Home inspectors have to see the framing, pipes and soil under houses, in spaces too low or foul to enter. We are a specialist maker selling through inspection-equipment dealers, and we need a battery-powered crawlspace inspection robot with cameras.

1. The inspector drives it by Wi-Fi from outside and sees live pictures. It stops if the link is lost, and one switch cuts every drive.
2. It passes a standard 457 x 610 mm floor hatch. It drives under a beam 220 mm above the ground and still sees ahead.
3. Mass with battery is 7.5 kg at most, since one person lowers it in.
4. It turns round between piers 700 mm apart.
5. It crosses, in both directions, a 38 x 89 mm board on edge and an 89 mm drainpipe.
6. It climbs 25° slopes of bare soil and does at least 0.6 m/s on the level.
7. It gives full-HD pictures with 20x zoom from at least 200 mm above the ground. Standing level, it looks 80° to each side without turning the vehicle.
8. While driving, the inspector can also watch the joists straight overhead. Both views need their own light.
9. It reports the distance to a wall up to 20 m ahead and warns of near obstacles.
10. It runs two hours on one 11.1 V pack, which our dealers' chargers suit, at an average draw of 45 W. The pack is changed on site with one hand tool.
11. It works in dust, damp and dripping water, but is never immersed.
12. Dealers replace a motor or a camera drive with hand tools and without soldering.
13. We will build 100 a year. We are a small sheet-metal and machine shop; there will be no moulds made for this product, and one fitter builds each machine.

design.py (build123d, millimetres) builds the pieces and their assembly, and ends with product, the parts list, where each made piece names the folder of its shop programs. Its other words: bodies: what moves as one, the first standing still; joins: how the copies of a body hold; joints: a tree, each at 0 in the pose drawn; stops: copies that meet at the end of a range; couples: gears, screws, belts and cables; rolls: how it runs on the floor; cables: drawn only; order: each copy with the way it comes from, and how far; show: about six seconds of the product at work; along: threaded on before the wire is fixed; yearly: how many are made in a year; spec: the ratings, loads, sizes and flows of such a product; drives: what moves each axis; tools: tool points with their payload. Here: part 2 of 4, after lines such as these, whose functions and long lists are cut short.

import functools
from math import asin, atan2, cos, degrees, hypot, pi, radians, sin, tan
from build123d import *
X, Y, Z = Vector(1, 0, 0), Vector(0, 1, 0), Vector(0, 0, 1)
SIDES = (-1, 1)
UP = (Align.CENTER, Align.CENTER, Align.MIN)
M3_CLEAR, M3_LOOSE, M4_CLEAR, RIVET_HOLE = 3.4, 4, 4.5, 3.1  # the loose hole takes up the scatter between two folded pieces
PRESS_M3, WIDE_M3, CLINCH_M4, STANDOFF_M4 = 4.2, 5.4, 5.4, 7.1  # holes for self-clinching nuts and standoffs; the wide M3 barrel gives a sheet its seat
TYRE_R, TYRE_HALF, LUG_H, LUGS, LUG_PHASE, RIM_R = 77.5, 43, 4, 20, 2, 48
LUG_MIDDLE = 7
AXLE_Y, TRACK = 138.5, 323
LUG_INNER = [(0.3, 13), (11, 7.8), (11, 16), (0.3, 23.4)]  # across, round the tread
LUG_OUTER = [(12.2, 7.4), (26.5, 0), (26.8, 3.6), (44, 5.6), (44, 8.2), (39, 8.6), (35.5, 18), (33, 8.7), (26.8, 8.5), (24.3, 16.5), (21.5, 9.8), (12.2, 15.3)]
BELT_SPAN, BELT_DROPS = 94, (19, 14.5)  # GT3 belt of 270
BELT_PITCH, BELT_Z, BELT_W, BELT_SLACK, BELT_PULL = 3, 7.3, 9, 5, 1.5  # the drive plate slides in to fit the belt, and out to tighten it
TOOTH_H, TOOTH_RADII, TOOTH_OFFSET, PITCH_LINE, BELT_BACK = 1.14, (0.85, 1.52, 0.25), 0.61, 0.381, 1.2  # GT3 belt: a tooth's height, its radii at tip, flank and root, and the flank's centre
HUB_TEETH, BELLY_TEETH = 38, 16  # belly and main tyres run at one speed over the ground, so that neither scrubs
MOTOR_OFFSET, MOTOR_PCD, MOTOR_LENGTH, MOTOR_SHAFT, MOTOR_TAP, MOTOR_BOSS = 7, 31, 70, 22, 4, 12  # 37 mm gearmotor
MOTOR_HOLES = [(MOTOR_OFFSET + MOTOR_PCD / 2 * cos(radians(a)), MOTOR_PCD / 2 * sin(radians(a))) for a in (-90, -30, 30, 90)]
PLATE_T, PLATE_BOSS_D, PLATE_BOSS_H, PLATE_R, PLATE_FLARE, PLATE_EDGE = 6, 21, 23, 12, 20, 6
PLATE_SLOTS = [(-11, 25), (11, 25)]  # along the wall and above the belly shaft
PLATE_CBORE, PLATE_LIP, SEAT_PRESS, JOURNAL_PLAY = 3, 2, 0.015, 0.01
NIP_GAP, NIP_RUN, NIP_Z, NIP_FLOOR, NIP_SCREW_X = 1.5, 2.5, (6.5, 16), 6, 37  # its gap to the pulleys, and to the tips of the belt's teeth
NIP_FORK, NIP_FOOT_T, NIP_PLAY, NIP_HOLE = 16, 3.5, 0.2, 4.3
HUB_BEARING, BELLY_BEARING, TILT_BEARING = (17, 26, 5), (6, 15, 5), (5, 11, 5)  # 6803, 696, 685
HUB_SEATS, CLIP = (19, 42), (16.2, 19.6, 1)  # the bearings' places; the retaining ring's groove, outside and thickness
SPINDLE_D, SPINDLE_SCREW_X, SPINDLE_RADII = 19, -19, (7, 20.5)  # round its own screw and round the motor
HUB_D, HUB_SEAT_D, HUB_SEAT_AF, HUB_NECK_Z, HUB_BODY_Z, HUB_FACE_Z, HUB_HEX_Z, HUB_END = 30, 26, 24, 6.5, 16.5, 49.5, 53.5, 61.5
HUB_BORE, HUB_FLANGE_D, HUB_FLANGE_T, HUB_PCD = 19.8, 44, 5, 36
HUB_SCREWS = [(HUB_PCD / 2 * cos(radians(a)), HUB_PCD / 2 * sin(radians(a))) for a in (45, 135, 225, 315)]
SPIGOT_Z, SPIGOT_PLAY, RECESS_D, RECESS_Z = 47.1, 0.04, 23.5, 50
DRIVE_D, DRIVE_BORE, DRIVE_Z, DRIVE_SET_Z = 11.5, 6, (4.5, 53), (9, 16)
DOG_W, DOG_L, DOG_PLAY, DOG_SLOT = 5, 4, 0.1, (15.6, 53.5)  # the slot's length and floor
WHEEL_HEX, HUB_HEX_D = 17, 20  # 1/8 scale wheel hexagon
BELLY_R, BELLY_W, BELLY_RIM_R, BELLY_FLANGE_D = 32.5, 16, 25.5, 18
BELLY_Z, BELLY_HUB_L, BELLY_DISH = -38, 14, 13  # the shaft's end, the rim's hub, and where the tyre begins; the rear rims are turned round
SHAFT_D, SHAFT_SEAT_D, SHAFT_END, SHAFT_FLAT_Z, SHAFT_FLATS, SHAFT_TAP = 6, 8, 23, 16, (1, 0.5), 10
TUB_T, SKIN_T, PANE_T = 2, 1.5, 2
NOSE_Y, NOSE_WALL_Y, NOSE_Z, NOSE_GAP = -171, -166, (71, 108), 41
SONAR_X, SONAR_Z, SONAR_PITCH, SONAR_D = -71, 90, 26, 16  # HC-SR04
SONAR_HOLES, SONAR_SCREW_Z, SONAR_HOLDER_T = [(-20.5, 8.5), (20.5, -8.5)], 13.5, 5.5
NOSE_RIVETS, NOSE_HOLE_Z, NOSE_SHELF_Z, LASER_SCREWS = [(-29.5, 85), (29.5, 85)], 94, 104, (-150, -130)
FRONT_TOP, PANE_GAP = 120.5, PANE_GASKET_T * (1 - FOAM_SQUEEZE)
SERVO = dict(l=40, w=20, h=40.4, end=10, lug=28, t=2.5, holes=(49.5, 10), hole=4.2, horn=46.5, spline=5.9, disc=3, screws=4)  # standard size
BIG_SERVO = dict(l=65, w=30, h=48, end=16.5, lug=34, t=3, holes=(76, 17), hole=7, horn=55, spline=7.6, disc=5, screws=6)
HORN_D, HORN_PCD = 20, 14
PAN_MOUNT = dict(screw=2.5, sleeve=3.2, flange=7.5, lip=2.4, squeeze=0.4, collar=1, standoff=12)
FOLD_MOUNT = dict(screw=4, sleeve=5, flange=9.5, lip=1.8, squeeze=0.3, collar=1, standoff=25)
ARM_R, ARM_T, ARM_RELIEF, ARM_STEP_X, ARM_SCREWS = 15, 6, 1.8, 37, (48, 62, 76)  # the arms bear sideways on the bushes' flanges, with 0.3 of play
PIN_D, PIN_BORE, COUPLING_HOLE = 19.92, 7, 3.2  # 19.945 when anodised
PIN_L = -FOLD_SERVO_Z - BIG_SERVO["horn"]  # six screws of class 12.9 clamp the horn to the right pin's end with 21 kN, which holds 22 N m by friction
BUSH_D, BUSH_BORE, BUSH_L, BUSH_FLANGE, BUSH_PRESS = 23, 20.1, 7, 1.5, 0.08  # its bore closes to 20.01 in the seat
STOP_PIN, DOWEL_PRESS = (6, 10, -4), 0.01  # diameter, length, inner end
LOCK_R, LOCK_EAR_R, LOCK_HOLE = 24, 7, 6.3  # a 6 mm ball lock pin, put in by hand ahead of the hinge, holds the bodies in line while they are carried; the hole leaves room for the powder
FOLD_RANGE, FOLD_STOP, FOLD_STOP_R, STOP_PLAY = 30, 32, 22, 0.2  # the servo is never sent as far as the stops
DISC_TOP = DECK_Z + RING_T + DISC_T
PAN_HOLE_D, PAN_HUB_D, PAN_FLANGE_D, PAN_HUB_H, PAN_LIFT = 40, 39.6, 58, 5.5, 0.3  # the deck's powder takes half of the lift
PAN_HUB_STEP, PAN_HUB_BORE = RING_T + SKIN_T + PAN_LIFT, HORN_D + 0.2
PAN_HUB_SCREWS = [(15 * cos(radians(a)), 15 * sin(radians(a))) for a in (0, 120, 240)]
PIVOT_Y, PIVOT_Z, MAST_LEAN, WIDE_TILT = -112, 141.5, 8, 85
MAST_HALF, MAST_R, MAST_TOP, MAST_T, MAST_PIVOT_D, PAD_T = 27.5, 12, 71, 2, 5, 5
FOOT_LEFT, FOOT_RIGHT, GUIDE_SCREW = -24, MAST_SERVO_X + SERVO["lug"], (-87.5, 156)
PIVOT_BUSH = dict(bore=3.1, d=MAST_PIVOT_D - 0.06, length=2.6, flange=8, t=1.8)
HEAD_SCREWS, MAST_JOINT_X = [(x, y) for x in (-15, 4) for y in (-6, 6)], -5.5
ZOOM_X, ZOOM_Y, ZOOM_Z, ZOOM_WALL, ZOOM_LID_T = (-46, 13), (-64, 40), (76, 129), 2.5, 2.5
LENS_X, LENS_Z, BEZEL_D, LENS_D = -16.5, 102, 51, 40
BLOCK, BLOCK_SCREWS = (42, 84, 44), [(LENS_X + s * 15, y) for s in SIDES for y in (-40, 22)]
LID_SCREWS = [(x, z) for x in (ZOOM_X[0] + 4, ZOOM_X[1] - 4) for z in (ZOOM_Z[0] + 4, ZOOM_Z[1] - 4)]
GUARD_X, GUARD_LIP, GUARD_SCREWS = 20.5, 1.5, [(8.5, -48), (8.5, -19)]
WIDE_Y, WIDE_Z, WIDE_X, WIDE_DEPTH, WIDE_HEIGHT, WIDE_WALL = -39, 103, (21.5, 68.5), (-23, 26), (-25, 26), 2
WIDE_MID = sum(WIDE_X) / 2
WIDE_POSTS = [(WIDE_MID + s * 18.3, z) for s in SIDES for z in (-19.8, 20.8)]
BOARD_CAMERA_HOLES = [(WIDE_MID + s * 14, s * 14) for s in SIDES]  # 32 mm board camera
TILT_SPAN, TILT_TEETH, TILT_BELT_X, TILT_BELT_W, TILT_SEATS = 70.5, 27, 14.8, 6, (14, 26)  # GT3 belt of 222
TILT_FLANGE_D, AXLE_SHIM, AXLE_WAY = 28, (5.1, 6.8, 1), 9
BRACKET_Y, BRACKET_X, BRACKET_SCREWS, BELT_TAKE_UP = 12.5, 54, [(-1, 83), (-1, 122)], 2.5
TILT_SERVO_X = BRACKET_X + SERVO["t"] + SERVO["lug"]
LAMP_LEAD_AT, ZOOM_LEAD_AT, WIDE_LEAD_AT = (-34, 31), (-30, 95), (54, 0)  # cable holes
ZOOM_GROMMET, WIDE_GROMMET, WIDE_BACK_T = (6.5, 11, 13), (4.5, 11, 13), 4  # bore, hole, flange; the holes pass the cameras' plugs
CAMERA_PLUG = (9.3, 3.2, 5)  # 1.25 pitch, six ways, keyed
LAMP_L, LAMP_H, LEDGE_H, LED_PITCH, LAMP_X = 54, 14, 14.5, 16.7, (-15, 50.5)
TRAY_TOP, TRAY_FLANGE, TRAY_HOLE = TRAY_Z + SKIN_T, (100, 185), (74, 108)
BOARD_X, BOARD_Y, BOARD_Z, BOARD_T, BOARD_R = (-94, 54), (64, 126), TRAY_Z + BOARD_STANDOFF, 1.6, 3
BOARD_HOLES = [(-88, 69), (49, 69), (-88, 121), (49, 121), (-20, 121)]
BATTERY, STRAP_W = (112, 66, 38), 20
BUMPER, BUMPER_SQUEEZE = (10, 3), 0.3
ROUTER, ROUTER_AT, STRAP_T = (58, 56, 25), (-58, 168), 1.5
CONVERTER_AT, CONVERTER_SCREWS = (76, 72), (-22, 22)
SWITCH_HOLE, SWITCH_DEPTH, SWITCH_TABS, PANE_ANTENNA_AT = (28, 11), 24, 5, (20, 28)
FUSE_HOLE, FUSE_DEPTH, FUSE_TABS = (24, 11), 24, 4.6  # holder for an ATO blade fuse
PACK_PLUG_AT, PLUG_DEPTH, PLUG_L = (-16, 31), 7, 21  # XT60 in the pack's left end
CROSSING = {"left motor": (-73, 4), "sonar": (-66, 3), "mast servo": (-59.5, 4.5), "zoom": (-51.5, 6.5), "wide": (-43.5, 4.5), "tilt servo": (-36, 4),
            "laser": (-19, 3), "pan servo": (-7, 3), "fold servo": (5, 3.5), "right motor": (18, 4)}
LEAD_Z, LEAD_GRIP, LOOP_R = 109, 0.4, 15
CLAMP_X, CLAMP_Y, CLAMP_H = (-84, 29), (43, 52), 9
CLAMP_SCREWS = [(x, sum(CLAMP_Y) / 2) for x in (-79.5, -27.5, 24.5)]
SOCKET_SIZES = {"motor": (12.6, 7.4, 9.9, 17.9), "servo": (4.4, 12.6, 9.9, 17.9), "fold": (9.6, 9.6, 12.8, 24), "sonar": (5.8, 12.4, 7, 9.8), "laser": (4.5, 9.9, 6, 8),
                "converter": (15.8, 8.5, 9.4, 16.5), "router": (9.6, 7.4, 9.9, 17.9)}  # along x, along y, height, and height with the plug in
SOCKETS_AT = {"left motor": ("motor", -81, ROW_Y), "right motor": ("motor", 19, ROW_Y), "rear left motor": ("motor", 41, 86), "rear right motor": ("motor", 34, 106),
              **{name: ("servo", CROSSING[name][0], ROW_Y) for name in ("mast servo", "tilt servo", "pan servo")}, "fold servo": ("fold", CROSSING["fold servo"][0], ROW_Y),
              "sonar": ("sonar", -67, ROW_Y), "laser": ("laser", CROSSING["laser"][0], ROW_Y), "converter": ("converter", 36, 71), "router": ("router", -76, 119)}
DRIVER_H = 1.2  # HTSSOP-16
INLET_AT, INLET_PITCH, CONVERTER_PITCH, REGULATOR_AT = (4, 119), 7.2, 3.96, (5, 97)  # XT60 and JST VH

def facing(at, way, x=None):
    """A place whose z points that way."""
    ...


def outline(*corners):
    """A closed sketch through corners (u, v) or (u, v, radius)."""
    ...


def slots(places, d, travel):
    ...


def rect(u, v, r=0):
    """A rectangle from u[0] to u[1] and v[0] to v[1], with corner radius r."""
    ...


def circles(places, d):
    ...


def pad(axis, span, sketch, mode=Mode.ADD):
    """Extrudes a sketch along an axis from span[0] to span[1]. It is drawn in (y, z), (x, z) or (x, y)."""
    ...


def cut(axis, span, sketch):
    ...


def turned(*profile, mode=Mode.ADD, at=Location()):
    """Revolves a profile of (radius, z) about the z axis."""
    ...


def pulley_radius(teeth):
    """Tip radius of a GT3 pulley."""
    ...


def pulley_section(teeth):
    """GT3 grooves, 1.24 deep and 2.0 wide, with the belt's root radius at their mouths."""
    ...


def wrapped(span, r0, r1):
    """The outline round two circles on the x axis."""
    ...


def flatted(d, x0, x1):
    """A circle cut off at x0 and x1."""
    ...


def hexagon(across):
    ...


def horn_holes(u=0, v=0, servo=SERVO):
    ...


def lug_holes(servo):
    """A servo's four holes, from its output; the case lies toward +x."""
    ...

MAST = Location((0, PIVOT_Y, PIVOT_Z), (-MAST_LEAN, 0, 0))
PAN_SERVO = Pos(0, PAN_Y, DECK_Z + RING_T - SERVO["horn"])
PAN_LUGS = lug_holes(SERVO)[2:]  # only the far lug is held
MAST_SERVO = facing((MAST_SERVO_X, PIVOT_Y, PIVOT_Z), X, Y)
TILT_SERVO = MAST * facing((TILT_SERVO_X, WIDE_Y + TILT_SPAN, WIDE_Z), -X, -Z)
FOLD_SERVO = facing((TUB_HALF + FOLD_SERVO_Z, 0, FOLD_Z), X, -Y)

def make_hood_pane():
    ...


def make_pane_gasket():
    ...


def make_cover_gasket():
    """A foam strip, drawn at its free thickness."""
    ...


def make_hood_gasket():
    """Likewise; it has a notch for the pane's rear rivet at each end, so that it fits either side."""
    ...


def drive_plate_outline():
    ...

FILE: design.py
def make_drive_plate():
    """It hangs the belly shaft's bearings under the wall; its slots tighten the belt."""
    _, seat, width = BELLY_BEARING
    r, lip = (seat - SEAT_PRESS) / 2, (seat - PLATE_LIP) / 2  # N7 seat with a lead-in and a lip for the outer ring
    with BuildPart() as plate:
        pad("z", (0, PLATE_T), drive_plate_outline())
        pad("z", (-PLATE_BOSS_H, 0), circles([(0, 0)], PLATE_BOSS_D))
        turned((0, -PLATE_BOSS_H), (r + 0.4, -PLATE_BOSS_H), (r, 0.4 - PLATE_BOSS_H), (r, width), (lip, width), (lip, PLATE_T), (0, PLATE_T), mode=Mode.SUBTRACT)
        cut("z", (0, PLATE_T), slots(PLATE_SLOTS, M4_CLEAR, BELT_SLACK + BELT_PULL))
    return plate.part


def spindle_outline():
    return Pos(SPINDLE_SCREW_X, 0) * wrapped(MOTOR_OFFSET - SPINDLE_SCREW_X, *SPINDLE_RADII)


def make_spindle():
    """The wheel's fixed axle. Its 12 H7 bore centres the gearhead by its boss."""
    journal, bore, groove = (HUB_BEARING[0] - JOURNAL_PLAY) / 2, MOTOR_BOSS / 2, HUB_SEATS[1] + HUB_BEARING[2]
    with BuildPart() as spindle:
        pad("z", (0, PLATE_T), spindle_outline())
        turned((0, PLATE_T), (SPINDLE_D / 2, PLATE_T), (SPINDLE_D / 2, HUB_SEATS[0]), (journal, HUB_SEATS[0]), (journal, HUB_FACE_Z - 0.4), (journal - 0.4, HUB_FACE_Z), (0, HUB_FACE_Z))
        cut("z", (groove, groove + CLIP[2] + 0.1), circles([(0, 0)], SPINDLE_D) - circles([(0, 0)], CLIP[0]))
        turned((0, 0), (bore + 0.4, 0), (bore, 0.4), (bore, HUB_FACE_Z), (0, HUB_FACE_Z), mode=Mode.SUBTRACT)
        with Locations(*[(x, y, PLATE_T) for x, y in MOTOR_HOLES]):
            CounterBoreHole(M3_CLEAR / 2, 3, PLATE_CBORE)
        with Locations((SPINDLE_SCREW_X, 0, PLATE_T)):
            CounterBoreHole(M4_CLEAR / 2, 4, PLATE_CBORE)
    return spindle.part


def make_hub():
    seat, lip, flange = (HUB_BEARING[1] - SEAT_PRESS) / 2, (HUB_BEARING[1] - PLATE_LIP) / 2, HUB_FACE_Z - HUB_FLANGE_T
    with BuildPart() as hub:
        turned((0, HUB_NECK_Z), (HUB_SEAT_D / 2 - 0.5, HUB_NECK_Z), (HUB_SEAT_D / 2, HUB_NECK_Z + 0.5), (HUB_SEAT_D / 2, HUB_BODY_Z), (HUB_D / 2 - 0.5, HUB_BODY_Z), (HUB_D / 2, HUB_BODY_Z + 0.5),
               (HUB_D / 2, flange), (HUB_FLANGE_D / 2, flange), (HUB_FLANGE_D / 2, HUB_FACE_Z), (0, HUB_FACE_Z))
        # one N7 bore takes both bearings; its shoulder touches only the outer ring
        turned((0, 0), (HUB_BORE / 2, 0), (HUB_BORE / 2, HUB_SEATS[0] - 0.5), (lip, HUB_SEATS[0] - 0.5), (lip, HUB_SEATS[0]), (seat, HUB_SEATS[0]), (seat, HUB_FACE_Z - 0.4), (seat + 0.4, HUB_FACE_Z), (0, HUB_FACE_Z),
               mode=Mode.SUBTRACT)
        cut("z", (HUB_NECK_Z, HUB_BODY_Z), circles([(0, 0)], HUB_D) - rect((-HUB_SEAT_AF / 2, HUB_SEAT_AF / 2), (-HUB_D, HUB_D)))  # flats drive the pulley
        cut("z", (flange, HUB_FACE_Z), circles(HUB_SCREWS, 3))
    return hub.part


def make_wheel_flange():
    """It closes the hub, carries the wheel's hexagon, and is turned by the drive shaft's dogs."""
    spigot = (HUB_BEARING[1] - SEAT_PRESS - SPIGOT_PLAY) / 2
    with BuildPart() as flange:
        turned((0, RECESS_Z), (RECESS_D / 2, RECESS_Z), (RECESS_D / 2, SPIGOT_Z), (spigot - 0.3, SPIGOT_Z), (spigot, SPIGOT_Z + 0.3), (spigot, HUB_FACE_Z), (HUB_FLANGE_D / 2, HUB_FACE_Z), (HUB_FLANGE_D / 2, HUB_HEX_Z),
               (HUB_HEX_D / 2, HUB_HEX_Z), (HUB_HEX_D / 2, HUB_END - 1.5), (HUB_HEX_D / 2 - 1.5, HUB_END), (0, HUB_END))
        cut("z", (HUB_HEX_Z, HUB_END), circles([(0, 0)], HUB_D) - hexagon(WHEEL_HEX))
        cut("z", (RECESS_Z, DOG_SLOT[1]), slots([(0, 0)], DOG_W + DOG_PLAY, DOG_SLOT[0] - DOG_W - DOG_PLAY))
        cut("z", (RECESS_Z, HUB_END), circles([(0, 0)], 5))
        cut("z", (HUB_FACE_Z, HUB_HEX_Z), circles(HUB_SCREWS, M3_CLEAR))
    return flange.part


def make_drive_shaft():
    """A sleeve on the gearmotor's D-shaft. Its dogs float in the wheel flange's slot and pass torque only."""
    r, bore = DRIVE_D / 2, DRIVE_BORE / 2
    with BuildPart() as shaft:
        turned((bore + 0.3, DRIVE_Z[0]), (r, DRIVE_Z[0]), (r, DRIVE_Z[1] - 0.4), (r - 0.4, DRIVE_Z[1]), (bore, DRIVE_Z[1]), (bore, DRIVE_Z[0] + 0.3))
        cut("z", (DRIVE_Z[1] - DOG_L, DRIVE_Z[1]), circles([(0, 0)], DRIVE_D + 1) - rect((-DRIVE_D, DRIVE_D), (-DOG_W / 2, DOG_W / 2)))
        cut("x", (0, DRIVE_D), circles([(0, z) for z in DRIVE_SET_Z], 4))
    return shaft.part


def make_belly_shaft():
    r, seat = SHAFT_D / 2, SHAFT_SEAT_D / 2
    with BuildPart() as shaft:
        turned((0, BELLY_Z), (seat - 0.4, BELLY_Z), (seat, BELLY_Z + 0.4), (seat, -PLATE_BOSS_H), (r, -PLATE_BOSS_H), (r, SHAFT_END - 0.4), (r - 0.4, SHAFT_END), (0, SHAFT_END))
        cut("z", (BELLY_Z, BELLY_Z + BELLY_HUB_L), rect((seat - SHAFT_FLATS[0], seat), (-seat, seat)))
        cut("z", (SHAFT_FLAT_Z, SHAFT_END), rect((r - SHAFT_FLATS[1], r), (-r, r)))
        cut("z", (BELLY_Z, BELLY_Z + SHAFT_TAP), circles([(0, 0)], 4))
    return shaft.part


def arm_outline():
    return wrapped(ARM_SCREWS[-1], ARM_R, ARM_R - 4) + Rot(0, 0, 180) * wrapped(LOCK_R, ARM_R - 2, LOCK_EAR_R)  # the ear takes the lock pin


def make_hinge_arm():
    with BuildPart() as arm:
        pad("z", (0, ARM_T), arm_outline())
        cut("z", (0, ARM_RELIEF), rect((-LOCK_R - ARM_R, ARM_STEP_X), (-ARM_R, ARM_R)))
        turned((0, ARM_RELIEF), (PIN_D / 2, ARM_RELIEF), (PIN_D / 2, 0.5 - PIN_L), (PIN_D / 2 - 0.5, -PIN_L), (0, -PIN_L))
        Hole(PIN_BORE / 2)
        with Locations(*horn_holes(servo=BIG_SERVO)):  # the right arm is screwed to the horn, the left one takes the stop pin
            Hole(COUPLING_HOLE / 2)
        with Locations((FOLD_STOP_R, 0)):
            Hole((STOP_PIN[0] - DOWEL_PRESS) / 2)
        with Locations((-LOCK_R, 0)):
            Hole(LOCK_HOLE / 2)
        with Locations(*[(x, 0) for x in ARM_SCREWS]):
            Hole(M4_CLEAR / 2)
    return arm.part


def make_pan_hub():
    """Its top, z = 0, lies under the disc; its bore centres the servo's horn."""
    bore, journal, flange = PAN_HUB_BORE / 2, PAN_HUB_D / 2, PAN_FLANGE_D / 2
    with BuildPart() as hub:
        turned((bore, 0), (journal - 0.4, 0), (journal, -0.4), (journal, -PAN_HUB_STEP), (flange, -PAN_HUB_STEP), (flange, -PAN_HUB_H), (bore + 0.4, -PAN_HUB_H), (bore, 0.4 - PAN_HUB_H))
        cut("z", (-PAN_HUB_H, 0), circles(PAN_HUB_SCREWS, 3))
    return hub.part


def make_pivot_bush():
    b = PIVOT_BUSH
    with BuildPart() as bush:
        turned((b["bore"] / 2, 0), (b["d"] / 2 - 0.2, 0), (b["d"] / 2, 0.2), (b["d"] / 2, b["length"]), (b["flange"] / 2, b["length"]), (b["flange"] / 2, b["length"] + b["t"]), (b["bore"] / 2, b["length"] + b["t"]))
    return bush.part


# Printed pieces

def make_hub_pulley():
    with BuildPart() as pulley:
        pad("z", (HUB_NECK_Z, HUB_BODY_Z), pulley_section(HUB_TEETH))
        cut("z", (0, HUB_BODY_Z), flatted(HUB_SEAT_D + 0.2, -HUB_SEAT_AF / 2 - 0.1, HUB_SEAT_AF / 2 + 0.1))
    return pulley.part

def make_nip_guard():
    """Fills the belt's loop, so that neither finger nor twig is drawn onto a pulley."""
    large, small = pulley_radius(HUB_TEETH), pulley_radius(BELLY_TEETH)
    loop = wrapped(BELT_SPAN, large - TOOTH_H - NIP_RUN, small - TOOTH_H - NIP_RUN)
    with BuildPart() as guard:
        with BuildSketch(Plane.XY.offset(NIP_Z[0])):
            add(loop)
            Circle(large + NIP_GAP, mode=Mode.SUBTRACT)
            with Locations((BELT_SPAN, 0)):
                Circle(BELLY_FLANGE_D / 2 + NIP_GAP, mode=Mode.SUBTRACT)
            fillet(vertices(), 0.8)
        extrude(amount=NIP_Z[1] - NIP_Z[0])
        # its foot forks round the spindle's flange, which keeps it from turning when the screw is tightened
        fork = [(MOTOR_OFFSET + 10, NIP_FORK), (MOTOR_OFFSET + 19, NIP_FORK, 3), (NIP_SCREW_X + 9, 8, 3)]
        pad("z", (0, NIP_FOOT_T), outline(*fork, *[(u, -v, *r) for u, v, *r in fork[::-1]]) - circles([(MOTOR_OFFSET, 0)], 2 * (SPINDLE_RADII[1] + NIP_PLAY)))
        pad("z", (NIP_FOOT_T, NIP_Z[0]), rect((NIP_SCREW_X - 8, NIP_SCREW_X + 8), (-7, 7), 2))
        with Locations((NIP_SCREW_X, 0, NIP_Z[1])):
            CounterBoreHole(NIP_HOLE / 2, 5, NIP_Z[1] - NIP_FLOOR)
    return guard.part


def make_belly_rim():
    """A dished rim: its tyre lies beside its hub."""
    rim, seat, web, end = BELLY_RIM_R, SHAFT_SEAT_D / 2, BELLY_HUB_L - 4, BELLY_DISH + BELLY_W
    with BuildPart() as wheel:
        turned((0, 0), (8, 0), (8, web, 1.5), (rim - 2.5, web), (rim, BELLY_DISH - 0.5), (rim, end), (rim - 2.5, end), (rim - 2.5, BELLY_HUB_L, 1.5), (0, BELLY_HUB_L))
        cut("z", (0, BELLY_HUB_L), flatted(SHAFT_SEAT_D + 0.3, -SHAFT_SEAT_D, seat - SHAFT_FLATS[0] + 0.15))
        with PolarLocations(15.5, 5):
            Hole(4.5)
    return wheel.part


def lead_bar(span, hole):
    """Half of the clamp; its grooves are a little smaller than the leads."""
    with BuildPart() as bar:
        pad("z", span, rect(CLAMP_X, CLAMP_Y, 2))
        for x, d in CROSSING.values():
            r, half = (d - LEAD_GRIP) / 2, (CLAMP_Y[1] - CLAMP_Y[0]) / 2
            turned((0, -half), (r + 0.6, -half), (r, 1.5 - half), (r, half - 1.5), (r + 0.6, half), (0, half), mode=Mode.SUBTRACT, at=facing((x, sum(CLAMP_Y) / 2, LEAD_Z), Y, Z))
        cut("z", span, circles(CLAMP_SCREWS, hole))
    return bar.part


def make_lead_saddle():
    return lead_bar((TRAY_TOP, LEAD_Z), PRESS_M3 + 0.5)


def make_lead_clamp():
    return lead_bar((LEAD_Z, LEAD_Z + CLAMP_H), M3_CLEAR)


def make_zoom_housing():
    back = ZOOM_Y[1] - ZOOM_LID_T
    room = (ZOOM_X[0] + ZOOM_WALL, LENS_X + BLOCK[0] / 2 + 0.5), (LENS_Z - BLOCK[2] / 2, ZOOM_Z[1] - ZOOM_WALL)
    lens = facing((LENS_X, ZOOM_Y[0], LENS_Z), -Y)
    with BuildPart() as housing:
        pad("y", (ZOOM_Y[0], back), outline((ZOOM_X[0], ZOOM_Z[0], 2.5), (ZOOM_X[1], ZOOM_Z[0]), (ZOOM_X[1], ZOOM_Z[1]), (ZOOM_X[0], ZOOM_Z[1], 2.5)))
        cut("y", (ZOOM_Y[0] + ZOOM_WALL, back), outline((room[0][0], room[1][0] + 6), (room[0][0] + 5.5, room[1][0] + 3), (room[0][0] + 5.5, room[1][0]), (room[0][1], room[1][0]), (room[0][1], room[1][1]),
                                                      (room[0][0] + 5.5, room[1][1]), (room[0][0] + 5.5, room[1][1] - 5), (room[0][0], room[1][1] - 8)))
        turned((LENS_D / 2, 0), (BEZEL_D / 2, 0), (BEZEL_D / 2, 4, 1.5), (BEZEL_D / 2 - 3, 4, 1), (LENS_D / 2 + 1, 0.5), (LENS_D / 2, 0.5), at=lens)
        cut("y", (ZOOM_Y[0] - 5, ZOOM_Y[0] + ZOOM_WALL), circles([(LENS_X, LENS_Z)], LENS_D + 1))
        pad("z", (MAST_TOP, ZOOM_Z[0]), rect((-23, 10), (-MAST_R, MAST_R), 2))  # the pad that stands on the mast
        pad("y", (ZOOM_Y[0] + 4, ZOOM_Y[0] + 7), rect((LAMP_X[0] - 17.5, LAMP_X[0] + 17.5), (ZOOM_Z[0] - LEDGE_H, ZOOM_Z[0])))  # the lamp's ledge
        pad("y", (ZOOM_Y[0] + 1, ZOOM_Y[0] + 4), rect((LAMP_X[0] - 17.5, LAMP_X[0] + 17.5), (ZOOM_Z[0] - LEDGE_H, ZOOM_Z[0] - LEDGE_H + 1.2)))
        cut("z", (ZOOM_Z[1] - 1.2, ZOOM_Z[1]), rect((-8.5, 0.5), (-40, -36), 0.8))  # a shallow slot in the top
        # holes for inserts and screws
        cut("z", (MAST_TOP, MAST_TOP + 7.5), circles(HEAD_SCREWS, 4))
        cut("z", (ZOOM_Z[1] - 6, ZOOM_Z[1]), circles(GUARD_SCREWS, 4))
        cut("x", (ZOOM_X[1] - 6, ZOOM_X[1]), circles(BRACKET_SCREWS, 4))
        cut("x", (room[0][1], ZOOM_X[1]), circles([(WIDE_Y, WIDE_Z)], 6))
        cut("z", (ZOOM_Z[0], room[1][0]), circles(BLOCK_SCREWS, 2.4))
        cut("y", (back - 9, back), circles(LID_SCREWS, 1.8))
        cut("z", (ZOOM_Z[0], room[1][0]), circles([LAMP_LEAD_AT], 3.6))
    return housing.part


def make_zoom_lid():
    with BuildPart() as lid:
        span = (ZOOM_Y[1] - ZOOM_LID_T, ZOOM_Y[1])
        pad("y", span, outline((ZOOM_X[0], ZOOM_Z[0], 2.5), (ZOOM_X[1], ZOOM_Z[0]), (ZOOM_X[1], ZOOM_Z[1]), (ZOOM_X[0], ZOOM_Z[1], 2.5)))
        cut("y", span, circles(LID_SCREWS, 2.5))
        cut("y", span, circles([ZOOM_LEAD_AT], ZOOM_GROMMET[1]))
    return lid.part


def make_belt_guard():
    top, back = ZOOM_Z[1] + GUARD_LIP, -13
    with BuildPart() as guard:
        pad("x", (ZOOM_X[1], GUARD_X), outline((back, ZOOM_Z[0]), (ZOOM_Y[0], ZOOM_Z[0]), (ZOOM_Y[0], top), (back, top), (back, top - 3), (ZOOM_Y[0] + 2.5, top - 3), (ZOOM_Y[0] + 2.5, ZOOM_Z[0] + 2), (back, ZOOM_Z[0] + 2)))
        pad("z", (ZOOM_Z[1], top), rect((4.5, ZOOM_X[1]), (ZOOM_Y[0], back)))
        turned((1.8, 0), (1.8, -1), (2.8, -1), (2.8, 0), mode=Mode.SUBTRACT, at=Pos((ZOOM_X[1] + GUARD_X) / 2, WIDE_Y, top))  # a sunk button marks the wide camera's axle
        cut("z", (ZOOM_Z[1], top), circles(GUARD_SCREWS, M3_CLEAR))
    return guard.part


def make_wide_housing():
    w, front = WIDE_WALL, WIDE_DEPTH[0] + WIDE_WALL
    seat, width = TILT_BEARING[1] + 0.2, TILT_BEARING[2]  # the bearings are bonded into their printed seats
    ledge = (LAMP_X[1] - 17.5, LAMP_X[1] + 17.5)
    with BuildPart() as housing:
        pad("y", (front, WIDE_DEPTH[1]), rect(WIDE_X, WIDE_HEIGHT, 0.8))
        cut("y", (front, WIDE_DEPTH[1] - WIDE_BACK_T), rect((WIDE_X[0] + w, WIDE_X[1] - w), (WIDE_HEIGHT[0] + w, WIDE_HEIGHT[1] - w)))
        # pulley and bearing boss
        pad("x", (TILT_SEATS[0] - 0.4, TILT_BELT_X - 0.2), circles([(0, 0)], TILT_FLANGE_D))
        pad("x", (TILT_BELT_X - 0.2, WIDE_X[0]), pulley_section(TILT_TEETH))
        pad("x", (WIDE_X[0], TILT_SEATS[1] + width), circles([(0, 0)], 17))
        cut("x", (0, WIDE_X[1]), circles([(0, 0)], AXLE_WAY))
        cut("x", (0, TILT_SEATS[0] + width), circles([(0, 0)], seat))
        cut("x", (TILT_SEATS[1], TILT_SEATS[1] + width), circles([(0, 0)], seat))
        # the lamp's ledge
        pad("y", (WIDE_DEPTH[0] + 9, WIDE_DEPTH[0] + 13), rect(ledge, (WIDE_HEIGHT[0] - LEDGE_H, WIDE_HEIGHT[0])))
        pad("y", (WIDE_DEPTH[0] + 6, WIDE_DEPTH[0] + 9), rect(ledge, (WIDE_HEIGHT[0] - LEDGE_H, WIDE_HEIGHT[0] - LEDGE_H + 1.2)))
        pad("y", (WIDE_DEPTH[0] + 13, WIDE_DEPTH[0] + 17), rect(ledge, (WIDE_HEIGHT[0] - 6, WIDE_HEIGHT[0])))
        pad("z", (WIDE_HEIGHT[0] - 3, WIDE_HEIGHT[0]), rect((WIDE_MID - 5, WIDE_MID + 5), (-2.7, 1.7)))  # a bridge for a cable tie
        cut("z", (WIDE_HEIGHT[0] - 1.5, WIDE_HEIGHT[0]), rect((WIDE_MID - 2, WIDE_MID + 2), (-2.7, 1.7)))
        cut("z", (WIDE_HEIGHT[1] - 0.8, WIDE_HEIGHT[1]), rect((WIDE_MID - 6.5, WIDE_MID + 6.5), (-2.7, 1.7), 1))  # a recess in its top
        cut("y", (0, WIDE_DEPTH[1]), circles(WIDE_POSTS, 2.5))
        cut("y", (WIDE_DEPTH[1] - 2, WIDE_DEPTH[1]), circles(WIDE_POSTS, 4.6))
        cut("y", (0, WIDE_DEPTH[1]), circles([WIDE_LEAD_AT], WIDE_GROMMET[1]))
    return housing.part


def make_wide_lid():
    front, back = WIDE_DEPTH[0] + WIDE_WALL, WIDE_DEPTH[1] - WIDE_BACK_T
    with BuildPart() as lid:
        pad("y", (WIDE_DEPTH[0], front), rect(WIDE_X, WIDE_HEIGHT, 0.8))
        chamfer(lid.faces().sort_by(Axis.Y)[0].edges(), 0.5)
        pad("y", (front, back), circles(WIDE_POSTS, 5.6))
        pad("y", (front, front + 7), circles(BOARD_CAMERA_HOLES, 5))
        cut("y", (back - 9, back), circles(WIDE_POSTS, 1.8))
        cut("y", (front + 0.5, front + 7), circles(BOARD_CAMERA_HOLES, 1.8))
        cut("y", (WIDE_DEPTH[0], front), circles([(WIDE_MID, 0)], 17.8))
    return lid.part


def make_servo_pulley():
    far = TILT_SERVO_X - SERVO["horn"] - TILT_BELT_X + 0.2
    near = far - TILT_BELT_W - 0.4
    with BuildPart() as pulley:
        turned((0, 0), (12, 0), (12, near - 2.5), (TILT_FLANGE_D / 2, near - 1), (TILT_FLANGE_D / 2, near), (0, near))
        pad("z", (near, far), pulley_section(TILT_TEETH))
        pad("z", (far, far + 1), circles([(0, 0)], TILT_FLANGE_D))
        cut("z", (4, far + 1), circles([(0, 0)], HORN_PCD + 6.2))
        cut("z", (0, 4), circles([(0, 0)], PIN_BORE - 0.5))
        cut("z", (0, 4), circles(horn_holes(), M3_CLEAR))
    return pulley.part


def make_sonar_holder():
    with BuildPart() as holder:
        pad("z", (-SONAR_HOLDER_T, 0), outline((-24, -11, 2), (24, -11, 2), (24, 11, 2), (8, 11), (5, 18, 2), (-5, 18, 2), (-8, 11), (-24, 11, 2)))
        with Locations(*[(s * SONAR_PITCH / 2, 0) for s in SIDES]):
            Hole(SONAR_D / 2 + 0.3)
        with Locations(*SONAR_HOLES):
            Hole(0.75)
        with Locations((0, SONAR_SCREW_Z)):
            Hole(2)  # for a heat-set insert
    return holder.part


def make_lead_guide():
    """An arch over the mast servo that keeps its lead off the leg."""
    x, seat = FOOT_LEFT + SKIN_T, PIVOT_Z + SERVO["w"] / 2 + 0.7
    front, base = PIVOT_Y - SERVO["end"] - 0.7, DISC_TOP + SKIN_T
    with BuildPart() as guide:
        pad("x", (x, x + 6), outline((front - 3.5, base + 2), (front - 3.5, 166, 20), (-103, 166), (-103, 170, 1), (-91, 170, 1), (-91, 160), (-84, 160, 1), (-84, seat), (front, seat), (front, base + 2)))
        pad("x", (x + 6, FOOT_RIGHT - 2), rect((front, -84), (seat, seat + 1.5)))  # it roofs the servo
        pad("y", (-88, -84), outline((x + 6, seat + 1.5), (x + 12.5, seat + 1.5), (x + 6, 160)))  # a rib braces the roof
        cut("x", (x, MAST_T - MAST_HALF + PAD_T + 0.5), rect((-106, -91), (160, 170)))  # the leg's pad passes here
        cut("x", (x, x + 6), circles([GUIDE_SCREW], 1.8))
    return guide.part


# Bought units

def tyre_section(lift):
    """The tyre's section; lift raises it to the tops of the lugs."""
    crown, side = TYRE_R - LUG_H + lift, TYRE_HALF - 3.2 + lift * 0.8
    with BuildSketch(Plane.XZ) as sketch:
        with BuildLine():
            tread = JernArc((6, crown), (1, 0), 56 + lift, -20)
            shoulder = TangentArc(tread @ 1, (side, 53), tangent=tread % 1)
            wall = Line(shoulder @ 1, (side - 1, RIM_R))
            mirror([tread, shoulder, wall], about=Plane.YZ)
            Line((-6, crown), (6, crown))
            Line((1 - side, RIM_R), (side - 1, RIM_R))
        make_face()
    return sketch.sketch


def make_tyre():
    with BuildPart() as block:
        pad("z", (68, TYRE_R + 1), outline(*[(u, LUG_MIDDLE - v) for u, v in LUG_INNER]))
        pad("x", (0, TYRE_HALF), circles([(0, 0)], 2 * TYRE_R), Mode.INTERSECT)
    with BuildPart() as claw:
        pad("z", (56, TYRE_R + 1), outline(*[(u, LUG_MIDDLE - v) for u, v in LUG_OUTER]))
        extrude(tyre_section(LUG_H), amount=15, both=True, mode=Mode.INTERSECT)
    lugs = [block.part, claw.part]
    lugs += [lug.mirror(Plane.YZ).rotate(Axis.X, 180 / LUGS) for lug in lugs]
    with BuildPart() as tyre:
        revolve(tyre_section(0), axis=Axis.X)
        add([lug.rotate(Axis.X, 360 / LUGS * k + LUG_PHASE) for k in range(LUGS) for lug in lugs])
        revolve(tyre_section(-2.5), axis=Axis.X, mode=Mode.SUBTRACT)
    return tyre.part


def make_tyre_foam():
    with BuildPart() as foam:
        revolve(tyre_section(-2.6), axis=Axis.X)
    return foam.part


def make_rim():
    """The wheel's middle plane is z = 0, its outside +z."""
    half, bore = TYRE_HALF - 4.4, RIM_R - 2.5
    with BuildPart() as rim:
        turned((bore, -half - 2), (RIM_R + 2, -half - 2), (RIM_R + 2, -half - 0.5), (RIM_R, -half), (RIM_R, half), (RIM_R + 2, half + 0.5), (RIM_R + 2, half + 2), (bore, half + 2), (bore, 30),
               (15, 14), (9, 14), (9, 5), (0, 5), (0, -7.5), (13.5, -7.5), (15, 8), (bore, 25))
        cut("z", (-8, 0), hexagon(WHEEL_HEX + 0.2))
        Hole(2.7)
        with PolarLocations(31, 6):
            Hole(10)
    return rim.part


def make_belly_tyre():
    with BuildPart() as tyre:
        turned((BELLY_RIM_R, 0), (BELLY_R - 1.5, 0), (BELLY_R, 1.5), (BELLY_R, BELLY_W - 1.5), (BELLY_R - 1.5, BELLY_W), (BELLY_RIM_R, BELLY_W))
        with PolarLocations(BELLY_R, 18):
            Box(5, 5, BELLY_W, align=UP, mode=Mode.SUBTRACT)
    return tyre.part


def make_gearmotor():
    with BuildPart() as motor:
        face = -TUB_T
        turned((0, face), (18.5, face, 1), (18.5, face - 26.5), (17.2, face - 26.5), (17.2, face - 57), (17.5, face - 57), (17.5, face - MOTOR_LENGTH, 2), (0, face - MOTOR_LENGTH), at=Pos(MOTOR_OFFSET, 0, 0))
        pad("z", (face, face + 6), circles([(0, 0)], MOTOR_BOSS - 0.02))
        cut("z", (face - 8, face + 6), circles([(0, 0)], 6.05))
        cut("z", (face - MOTOR_TAP, face), circles(MOTOR_HOLES, 3))
    return motor.part


def make_motor_shaft():
    with BuildPart() as shaft:
        end = MOTOR_SHAFT - TUB_T
        turned((0, -9.9), (3, -9.9), (3, end - 0.4), (2.6, end), (0, end))
        cut("z", (end - 15.5, end), rect((2.5, 3), (-3, 3)))
    return shaft.part


def make_belly_pulley():
    with BuildPart() as pulley:
        pad("z", (BELT_Z - 1.1, BELT_Z - 0.2), circles([(0, 0)], BELLY_FLANGE_D))
        pad("z", (BELT_Z - 0.2, BELT_Z + BELT_W + 0.2), pulley_section(BELLY_TEETH))
        pad("z", (BELT_Z + BELT_W + 0.2, SHAFT_END), circles([(0, 0)], BELLY_FLANGE_D))
        Hole(SHAFT_D / 2)
        cut("x", (0, BELLY_FLANGE_D), circles([(0, SHAFT_END - 3.3)], 3))
    return pulley.part


def belt(span, teeth, width):
    """The belt's back; its teeth are left off."""
    radii = [pulley_radius(n) for n in teeth]
    with BuildPart() as band:
        pad("z", (0, width), wrapped(span, *[r + BELT_BACK for r in radii]))
        cut("z", (0, width), wrapped(span, *radii))
    return band.part


def servo_case(s):
    x = (-s["end"], s["l"] - s["end"])
    half, over = s["w"] / 2, (s["holes"][0] - s["l"] + s["hole"]) / 2 + 0.9
    with BuildPart() as case:
        pad("z", (0, s["h"] - 2), rect(x, (-half, half), 1.2))
        cut("z", (7, s["lug"] - 2), rect(x, (-half, half)) - rect((x[0] + 1.5, x[1] - 1.5), (1.5 - half, half - 1.5)))
        pad("z", (s["h"] - 2, s["h"]), wrapped(s["l"] / 3, half - 2, half - 4))
        pad("z", (s["lug"], s["lug"] + s["t"]), rect((x[0] - over, x[1] + over), (0.6 - half, half - 0.6), 1.5))
        cut("z", (s["lug"], s["lug"] + s["t"]), circles(lug_holes(s), s["hole"]))
        cut("z", (s["h"] - 8, s["h"]), circles([(0, 0)], s["spline"] + 0.1))
        cut("z", (s["h"] - 8, s["h"] - 4.9), circles([(0, 0)], 2 * s["spline"] + 0.4))  # room for the last gear
    return case.part


def servo_shell(s):
    """The aluminium middle of the case."""
    x, half = (-s["end"], s["l"] - s["end"]), s["w"] / 2
    with BuildPart() as shell:
        pad("z", (7, s["lug"] - 2), rect(x, (-half, half), 1.2) - rect((x[0] + 1.5, x[1] - 1.5), (1.5 - half, half - 1.5)))
    return shell.part


def servo_spline(s):
    with BuildPart() as spline:
        turned((0, s["h"] - 7.9), (s["spline"], s["h"] - 7.9), (s["spline"], s["h"] - 5), (s["spline"] / 2, s["h"] - 5), (s["spline"] / 2, s["horn"] - 2),
               (1.5, s["horn"] - 2), (1.5, s["horn"] - 8), (0, s["horn"] - 8))
    return spline.part


def servo_horn(s):
    """Its face is z = 0; the teeth of the spline are left off."""
    r, low = s["spline"] / 2, s["h"] + 0.5 - s["horn"]
    with BuildPart() as horn:
        turned((1.6, 0), (HORN_D / 2, 0), (HORN_D / 2, -s["disc"]), (r + 1.55, -s["disc"]), (r + 1.55, low), (r, low), (r, -2), (1.6, -2))
        with Locations(*horn_holes(servo=s)):
            Hole(1.5)
    return horn.part


def servo_grommet(s, mount):
    return grommet(mount["sleeve"], s["hole"], mount["flange"], s["t"], mount["lip"])


def servo_sleeve(s, mount):
    """It stands in a grommet, whose lips it lets be squeezed so far and no further; z = 0 is under its collar."""
    bore, r, collar = mount["screw"] / 2 + 0.05, mount["sleeve"] / 2, mount["flange"] / 2 - 0.25
    length = s["t"] + 2 * (mount["lip"] - mount["squeeze"])
    with BuildPart() as sleeve:
        turned((bore, -mount["collar"]), (collar, -mount["collar"]), (collar, 0), (r, 0), (r, length), (bore, length))
    return sleeve.part


def camera_plug(x, z):
    """A camera's socket with its plug in."""
    return rect((x - CAMERA_PLUG[0] / 2, x + CAMERA_PLUG[0] / 2), (z - CAMERA_PLUG[1] / 2, z + CAMERA_PLUG[1] / 2))


def make_zoom_block():
    front = ZOOM_Y[0] + ZOOM_WALL + 2
    r = LENS_D / 2
    with BuildPart() as block:
        pad("y", (front, front + BLOCK[1]), rect((LENS_X - BLOCK[0] / 2, LENS_X + BLOCK[0] / 2), (LENS_Z - BLOCK[2] / 2, LENS_Z + BLOCK[2] / 2), 1))
        turned((0, 0), (r, 0), (r, 6.5), (r - 1.5, 6.5), (r - 1.5, 5.5), (r - 3, 5.5), (r - 3, 4.5), (r - 4.5, 4.5), (r - 5.5, 3), (r - 5.5, 1), (0, 1), at=facing((LENS_X, front, LENS_Z), -Y))
        for k, d in enumerate((26, 21, 16, 10, 5), 1):  # the stepped barrel behind the front glass
            cut("y", (front - 1, front + 2 * k), circles([(LENS_X, LENS_Z)], d))
        cut("z", (LENS_Z - BLOCK[2] / 2, LENS_Z - BLOCK[2] / 2 + 5), circles(BLOCK_SCREWS, 2))
        pad("y", (front + BLOCK[1], front + BLOCK[1] + CAMERA_PLUG[2]), camera_plug(*ZOOM_LEAD_AT))
    return block.part


def lens_glass(d, edge, crown):
    with BuildPart() as glass:
        with BuildSketch(Plane.XZ):
            with BuildLine():
                Polyline((0, crown), (0, 0), (d / 2, 0), (d / 2, edge))
                TangentArc((0, crown), (d / 2, edge), tangent=(1, 0))
            make_face()
        revolve(axis=Axis.Z)
    return glass.part


def make_board_camera():
    board = WIDE_DEPTH[0] + WIDE_WALL + 7
    with BuildPart() as camera:
        pad("y", (board, board + 1.6), rect((WIDE_MID - 16.5, WIDE_MID + 16.5), (-16.5, 16.5), 2.5))
        pad("y", (board + 1.6, board + 5), rect((WIDE_MID - 9, WIDE_MID + 11), (-9, 9)))
        pad("y", (board + 1.6, board + 5 + CAMERA_PLUG[2]), camera_plug(*WIDE_LEAD_AT))
        turned((0, 0), (8.5, 0), (8.5, 14, 0.8), (6, 14), (5, 12), (5, 11.5), (0, 11.5), at=facing((WIDE_MID, board, 0), -Y))
        cut("y", (board, board + 1.6), circles(BOARD_CAMERA_HOLES, 2.4))
    return camera.part


def make_lens_hood():
    """The ring that screws onto the wide lens."""
    with BuildPart() as ring:
        turned((8.5, 0.2), (10.8, 0.2), (10.8, 5.5, 1.2), (8.5, 5.5))
    return ring.part


LED_PLACES = [(k * LED_PITCH, 0) for k in (-1, 0, 1)]


def make_lamp_strip():
    with BuildPart() as strip:
        pad("x", (1.5 - LAMP_L / 2, LAMP_L / 2 - 1.5), rect((-5.5, 5.5), (0, 3.6), 0.8))
        for x, _ in LED_PLACES:
            cut("z", (2.2, 3.6), rect((x - 2.5, x + 2.5), (-2.5, 2.5)))
        pad("z", (3.6, 3.9), Sketch() + [rect((x - 0.8, x + 0.8), (-1.6, 1.6)) for x in (-8, 6.5, 10.5)])
    return strip.part


def make_led():
    with BuildPart() as led:
        Box(5, 5, 1.6, align=UP)
    return led.part


def make_lamp_cap():
    with BuildPart() as cap:
        pad("x", (19.5, LAMP_L / 2), rect((-LAMP_H / 2, LAMP_H / 2), (-1, 4.6), 1.2))
        cut("x", (19.5, LAMP_L / 2 - 1.5), rect((-5.5, 5.5), (0, 3.6), 0.8))
    return cap.part


def make_sonar():
    back, r = -SONAR_HOLDER_T, SONAR_D / 2
    with BuildPart() as sonar:
        pad("z", (back - 1.6, back), rect((-22.5, 22.5), (-10, 10), 1))
        for s in SIDES:
            turned((0, back), (r, back), (r, back + 12.4, 0.5), (r - 1.7, back + 12.4), (r - 1.7, back + 8), (0, back + 8), at=Pos(s * SONAR_PITCH / 2, 0, 0))
        pad("z", (back - 5, back - 1.6), rect((-5, 5), (4, 9.5)))
        cut("z", (back - 1.6, back), circles(SONAR_HOLES, 2))
    return sonar.part


def make_transducer():
    """The dark cup and cone inside each can."""
    r = SONAR_D / 2 - 1.7
    with BuildPart() as cup:
        turned((0, 0), (r, 0), (r, 4), (r - 0.4, 4), (r - 0.4, 0.6), (3.5, 0.6), (3.5, 2.5), (0, 1.2))
    return cup.part


def make_rangefinder():
    top, y = NOSE_SHELF_Z - SKIN_T, NOSE_WALL_Y + TUB_T + SKIN_T + 0.5
    with BuildPart() as laser:
        pad("y", (y + 2, y + 42), rect((-12, 12), (2 * NOSE_HOLE_Z - top, top), 1))
        pad("y", (y, y + 2), circles([(0, NOSE_HOLE_Z)], 11))
        cut("z", (top - 6, top), circles([(0, at) for at in LASER_SCREWS], 3))
    return laser.part


def xt60_section(grip=0):
    half = 4 - grip / 2
    return outline((-7.8, -half), (5.5, -half), (7.8, -1.7), (7.8, 1.7), (5.5, half), (-7.8, half))


def make_battery():
    with BuildPart() as battery:
        pad("x", (-BATTERY[0] / 2, BATTERY[0] / 2), rect((-BATTERY[1] / 2, BATTERY[1] / 2), (0, BATTERY[2]), 4))
        cut("x", (-BATTERY[0] / 2, PLUG_DEPTH - BATTERY[0] / 2), Pos(PACK_PLUG_AT) * xt60_section(0.06))
        top = BATTERY[2]  # a webbing loop lifts it out; the strap passes under the loop
        pad("y", (-8, 8), outline((-40, top), (-22, top + 17, 12), (22, top + 17, 12), (40, top), (38.5, top), (21.6, top + 16, 11), (-21.6, top + 16, 11), (-38.5, top)))
    return battery.part


def make_pack_plug():
    with BuildPart() as plug:
        pad("x", (PLUG_DEPTH - PLUG_L, PLUG_DEPTH), xt60_section())
    return plug.part


def strap(width, height, r):
    """A strap round the tray and a box with these sizes and edge radius."""
    half, t = width / 2, STRAP_T
    with BuildPart() as band:
        pad("x", (-STRAP_W / 2, STRAP_W / 2), outline((-half - t, -SKIN_T - t, t), (half + t, -SKIN_T - t, t), (half + t, height + t, r + t), (-half - t, height + t, r + t)))
        cut("x", (-STRAP_W, STRAP_W), outline((-half, -SKIN_T), (half, -SKIN_T), (half, height, r), (-half, height, r)))
    return band.part


ROUTER_PORTS = {"zoom": (0, 17), "wide": (18, 17), "power and serial": (-18, 17)}
ROUTER_COAX = {"tail": (-23, -18), "pane": (-14, -18)}


def make_router():
    with BuildPart() as router:
        pad("z", (0, ROUTER[2]), rect((-ROUTER[0] / 2, ROUTER[0] / 2), (-ROUTER[1] / 2, ROUTER[1] / 2), 4))
        fillet(router.faces().sort_by(Axis.Z)[-1].edges(), 1.5)
        for x, z in ROUTER_PORTS.values():
            pad("y", (-ROUTER[1] / 2 - 4, -ROUTER[1] / 2), rect((x - 6, x + 6), (z - 4.5, z + 4.5), 1))  # plugs
        for x, y in ROUTER_COAX.values():  # angled antenna plugs
            pad("z", (ROUTER[2], ROUTER[2] + 7), rect((x - 3, x + 3), (y - 4, y + 4), 1))
    return router.part


def make_tail_antenna():
    """A flat upright antenna outside the metal, on a hollow M8 stud."""
    with BuildPart() as antenna:
        pad("z", (0, 9), rect((-35, 7), (-11, 11), 5))
        fillet(antenna.faces().sort_by(Axis.Z)[-1].edges(), 2.5)
        pad("z", (-6, 0), circles([(0, 0)], 8))
    return antenna.part


def make_pane_antenna():
    with BuildPart() as antenna:
        pad("z", (-0.8, 0), rect((-23, 23), (-6, 6), 1))
        pad("z", (-3, -0.8), rect((-3, 3), (-2, 2), 0.5))
    return antenna.part


def bumper(d, high):
    """Its adhesive back is z = 0."""
    with BuildPart() as part:
        turned((0, 0), (d / 2, 0), (0.42 * d, -high), (0, -high))
    return part.part


def make_converter():
    with BuildPart() as converter:
        pad("z", (0, 2), rect((-7, 7), (-26, 26), 3))
        pad("z", (0, 18), rect((-16, 16), (-17.5, 17.5), 2))
        for x in range(-12, 13, 6):
            cut("z", (14, 18), rect((x - 1.5, x + 1.5), (-18, 18)))
        cut("z", (0, 2), circles([(0, y) for y in CONVERTER_SCREWS], M3_CLEAR))
    return converter.part


def make_regulator():
    """A small module that stands on its three pins."""
    with BuildPart() as module:
        pad("z", (0, 2.5), rect((-3.8, 3.8), (-1.3, 1.3)))
        pad("y", (-1.3, -0.3), rect((-4.5, 4.5), (2.5, 14.6)))
        pad("y", (-0.3, 3.3), rect((-3.3, 3.3), (7, 13.6), 0.5))
    return module.part


def make_motor_driver():
    with BuildPart() as chip:
        pad("z", (0, DRIVER_H), rect((-2.2, 2.2), (-2.5, 2.5)))
        pad("z", (0, 0.3), rect((-3.2, 3.2), (-2.4, 2.4)))  # its rows of pins
    return chip.part


def make_driver_sink():
    with BuildPart() as sink:
        Box(7, 7, 7, align=UP)
        for x in (-2, 0, 2):
            cut("z", (1.5, 7), rect((x - 0.6, x + 0.6), (-3.5, 3.5)))
    return sink.part


def make_controller_board():
    with BuildPart() as board:
        pad("z", (0, BOARD_T), rect(BOARD_X, BOARD_Y, BOARD_R))
        with Locations(*BOARD_HOLES):
            Hole(1.6)
        with Locations(*[(INLET_AT[0] + s * INLET_PITCH / 2, INLET_AT[1]) for s in SIDES]):
            Hole(2.25)
        with Locations(SOCKETS_AT["converter"][1:]), GridLocations(CONVERTER_PITCH, 0, 4, 1):
            Hole(0.85)
    return board.part

def socket(kind):
    """An upright socket with its plug in."""
    wide, deep, high, top = SOCKET_SIZES[kind]
    with BuildPart() as part:
        Box(wide, deep, high, align=UP)
        pad("z", (high, top), rect((0.6 - wide / 2, wide / 2 - 0.6), (0.6 - deep / 2, deep / 2 - 0.6), 0.5))
    return part.part


def make_inlet():  # XT60
    with BuildPart() as inlet:
        pad("z", (0, 24), xt60_section())
    return inlet.part


def snap_in(hole, depth, tabs):
    """The body of a unit that snaps into the tail, with its catches, its bezel and two 6.3 tabs."""
    x, y = (size / 2 - 0.1 for size in hole)
    body = depth - 8
    pad("z", (-body, 0), rect((1.6 - x, x - 1.6), (-y, y)))
    for s in SIDES:
        pad("y", (-3, 3), outline(*[(s * (x + u), z) for u, z in ((-1.6, -11), (0, -11), (0.6, -TUB_T - 0.6), (0.6, -TUB_T), (0, -TUB_T), (0, -0.5), (-0.8, -0.5), (-0.8, -10), (-1.6, -10))]))
        pad("z", (-depth, -body), rect((s * tabs - 0.4, s * tabs + 0.4), (-3.15, 3.15)))
    pad("z", (0, 2), rect((-x - 1.5, x + 1.5), (-y - 1.5, y + 1.5)))
    return x, y


def make_switch():
    with BuildPart() as switch:
        x, y = snap_in(SWITCH_HOLE, SWITCH_DEPTH, SWITCH_TABS)
        pad("y", (0.8 - y, y - 0.8), outline((2 - x, 2), (x - 2, 2), (x - 2, 6), (2 - x, 3.1)))
    return switch.part


def make_fuse_holder():
    """The blade fuse is drawn from outside, once the cap is off."""
    with BuildPart() as holder:
        x, y = snap_in(FUSE_HOLE, FUSE_DEPTH, FUSE_TABS)
        pad("z", (2, 12), rect((-x, x), (0.8 - y, y - 0.8), 2))
    return holder.part


def make_charge_fuse_holder():
    with BuildPart() as holder:
        turned((0, -26), (2.5, -26), (2.5, -22), (5.4, -22), (5.4, -10), (6, -10), (6, 0), (7.5, 0), (7.5, 2), (6, 2), (6, 9, 1), (0, 9))
    return holder.part


def make_jack():
    with BuildPart() as jack:
        turned((0, -13), (3.25, -13), (3.25, -8), (4, -8), (4, 0), (5, 0), (5, 2), (2.8, 2), (2.8, -7), (1, -7), (1, 1), (0, 1))
    return jack.part


def grommet(bore, hole, flange, t, lip):
    """Its groove runs from z = 0 to t."""
    with BuildPart() as ring:
        turned((bore / 2, -lip, lip / 3), (flange / 2, -lip, lip / 2), (flange / 2, 0), (hole / 2, 0), (hole / 2, t), (flange / 2, t), (flange / 2, t + lip, lip / 2), (bore / 2, t + lip, lip / 3))
    return ring.part


def make_axle_plug():
    with BuildPart() as plug:
        turned((0, -WIDE_WALL - 1.2), (AXLE_WAY / 2 - 0.5, -WIDE_WALL - 1.2), (AXLE_WAY / 2 + 0.5, -WIDE_WALL), (AXLE_WAY / 2, -WIDE_WALL), (AXLE_WAY / 2, 0), (AXLE_WAY / 2 + 1.2, 0),
               (AXLE_WAY / 2 + 0.8, 0.8), (0, 0.8))
    return plug.part


def make_hinge_bush():
    r, end = (BUSH_D + BUSH_PRESS) / 2, BUSH_FLANGE - BUSH_L
    with BuildPart() as bush:
        turned((BUSH_BORE / 2, end), (r - 0.4, end), (r, end + 0.6), (r, 0), (15, 0), (15, BUSH_FLANGE), (BUSH_BORE / 2, BUSH_FLANGE))
    return bush.part


def make_hub_clip():
    with BuildPart() as clip:
        add(ring(*CLIP))
        cut("z", (0, CLIP[2]), rect((0, CLIP[1]), (-1, 1)))
    return clip.part


def make_cable_tie():
    with BuildPart() as tie:
        pad("z", (-1.25, 1.25), rect((-3, 3), (0, 3.4), 1.4) + rect((-6.5, -2.4), (0, 3.6), 0.4) - rect((-2.1, 2.1), (0.6, 2.8), 0.9))
    return tie.part


# Standard parts

HEADS = {"ISO7380": {3: (5.7, 1.65), 4: (7.6, 2.2)}, "ISO4762": {2.5: (4.5, 2.5), 3: (5.5, 3), 4: (7, 4), 5: (8.5, 5)}, "ISO7045": {2: (4, 1.6)}, "TAPPING": {1.8: (3.2, 1.4), 2.2: (4.2, 1.8)}, "wafer": {3: (9.5, 1.5)}}


@functools.cache
def screw(kind, d, length):
    across, high = HEADS[kind][d]
    r, tip = d / 2, (1.7 if kind == "TAPPING" else 0.12 * d)
    rim = {"ISO7380": [(across / 2, high * 0.15), (across * 0.44, high * 0.55), (across * 0.26, high)], "ISO4762": [(across / 2, high * 0.9), (across * 0.45, high)]}.get(kind, [(across / 2, high * 0.5), (across * 0.33, high)])
    with BuildPart() as part:
        turned((0, -length), (0.2 if kind == "TAPPING" else r - tip, -length), (r, tip - length), (r, 0), (across / 2, 0), *rim, (0, high))
        cut("z", (high * 0.45, high), hexagon(d * (0.8 if kind == "ISO4762" else 0.63)))
    return part.part


@functools.cache
def set_screw(d, length):
    with BuildPart() as part:
        turned((0, -length), (d * 0.38, -length), (d / 2, d * 0.12 - length), (d / 2, 0), (0, 0))
        cut("z", (-0.39 * length, 0), hexagon(d / 2))
    return part.part


@functools.cache
def ring(bore, outside, length, z=0):
    with BuildPart() as part:
        pad("z", (z, z + length), circles([(0, 0)], outside) - circles([(0, 0)], bore))
    return part.part


@functools.cache
def dowel(d, length):
    with BuildPart() as part:
        Cylinder(d / 2, length, align=UP)
        chamfer(part.edges().filter_by(GeomType.CIRCLE), d / 10)
    return part.part


@functools.cache
def nut(d, across, high, collar=0):
    with BuildPart() as part:
        pad("z", (0, high), hexagon(across))
        if collar:
            pad("z", (high, high + collar), circles([(0, 0)], across - 0.4))
        Hole(d / 2)
    return part.part


@functools.cache
def clinch_nut(d):
    shank, body, high = {3: (PRESS_M3, 6.3, 1.5), 4: (CLINCH_M4, 7.9, 2)}[d]
    with BuildPart() as part:
        turned((d / 2, -0.9), (shank / 2, -0.9), (shank / 2, 0), (body / 2, 0), (body / 2, high), (d / 2, high))
    return part.part


@functools.cache
def rivet(grip):
    """A blind rivet as it is when set."""
    with BuildPart() as part:
        turned((0, -grip - 1.6), (1.4, -grip - 1.5), (2.6, -grip - 0.4), (2.6, -grip), (1.5, -grip), (1.5, 0), (2.65, 0), (2.65, 0.3), (1.9, 1.1), (0.7, 1.4), (0.7, 0.4), (0, 0.4))
    return part.part


def bearing(size, inner):
    """Inner and outer ring."""
    bore, outside, width = size
    return ring(bore, inner, width), ring(inner + 0.5, outside, width)


if __name__ == "__main__":
    here = Location()
    hub_rings, belly_rings, tilt_rings = bearing(HUB_BEARING, 19.9), bearing(BELLY_BEARING, 8.9), bearing(TILT_BEARING, 6.9)
    tyre, foam, rim, hub, hub_pulley = make_tyre(), make_tyre_foam(), make_rim(), make_hub(), make_hub_pulley()
    gearmotor, motor_shaft, drive_plate, drive_belt = make_gearmotor(), make_motor_shaft(), make_drive_plate(), belt(BELT_SPAN, (HUB_TEETH, BELLY_TEETH), BELT_W)
    belly_shaft, belly_pulley, belly_rim, belly_tyre, nip_guard = make_belly_shaft(), make_belly_pulley(), make_belly_rim(), make_belly_tyre(), make_nip_guard()
    spindle, wheel_flange, drive_shaft, hub_clip = make_spindle(), make_wheel_flange(), make_drive_shaft(), make_hub_clip()
    motor_driver, driver_sink = make_motor_driver(), make_driver_sink()
    pack_bumper, pan_grommet, fold_grommet = bumper(*BUMPER), servo_grommet(SERVO, PAN_MOUNT), servo_grommet(BIG_SERVO, FOLD_MOUNT)
    pan_sleeve, fold_sleeve = servo_sleeve(SERVO, PAN_MOUNT), servo_sleeve(BIG_SERVO, FOLD_MOUNT)
    hinge_arm, hinge_bush, horn, hood_pane, pane_gasket = make_hinge_arm(), make_hinge_bush(), servo_horn(SERVO), make_hood_pane(), make_pane_gasket()
    cover_gasket, hood_gasket, lamp_strip, lamp_cap, led = make_cover_gasket(), make_hood_gasket(), make_lamp_strip(), make_lamp_cap(), make_led()
    case, shell, spline, transducer = servo_case(SERVO), servo_shell(SERVO), servo_spline(SERVO), make_transducer()
    sockets = {kind: socket(kind) for kind in SOCKET_SIZES}
    wheels = [Pos(side * TRACK / 2, end * AXLE_Y, TYRE_R) for end in SIDES for side in SIDES]  # the chevrons of all four point the same way
    servos = [PAN_SERVO, MAST_SERVO, TILT_SERVO]
    horns = [PAN_SERVO * Pos(0, 0, SERVO["horn"]), MAST * facing((MAST_HALF - MAST_T, 0, 0), X, Y), TILT_SERVO * Pos(0, 0, SERVO["horn"]), FOLD_SERVO * Pos(0, 0, BIG_SERVO["horn"])]
    pan_lugs, fold_lugs = [PAN_SERVO * Pos(x, y, SERVO["lug"]) for x, y in PAN_LUGS], [FOLD_SERVO * Pos(x, y, BIG_SERVO["lug"]) for x, y in lug_holes(BIG_SERVO)]
    pan_lip, fold_lip = (mount["lip"] - mount["squeeze"] for mount in (PAN_MOUNT, FOLD_MOUNT))
    lug_top = SERVO["lug"] + SERVO["t"]
    pane_z, board_top, flip = -SKIN_T - PANE_T, BOARD_Z + BOARD_T, Rot(180, 0, 0)
    sealed_z, gasket_z = pane_z - PANE_GAP, -SKIN_T - PANE_GAP

    def on_sides(half, points, way=1):
        """Places on both side walls; z points outward, or inward."""
        return [facing((side * half, y, z), X * side * way, Y) for side in SIDES for y, z in points]

    def on_board(kind):
        return [Pos(x, y, board_top) * sockets[kind] for its, x, y in SOCKETS_AT.values() if its == kind]
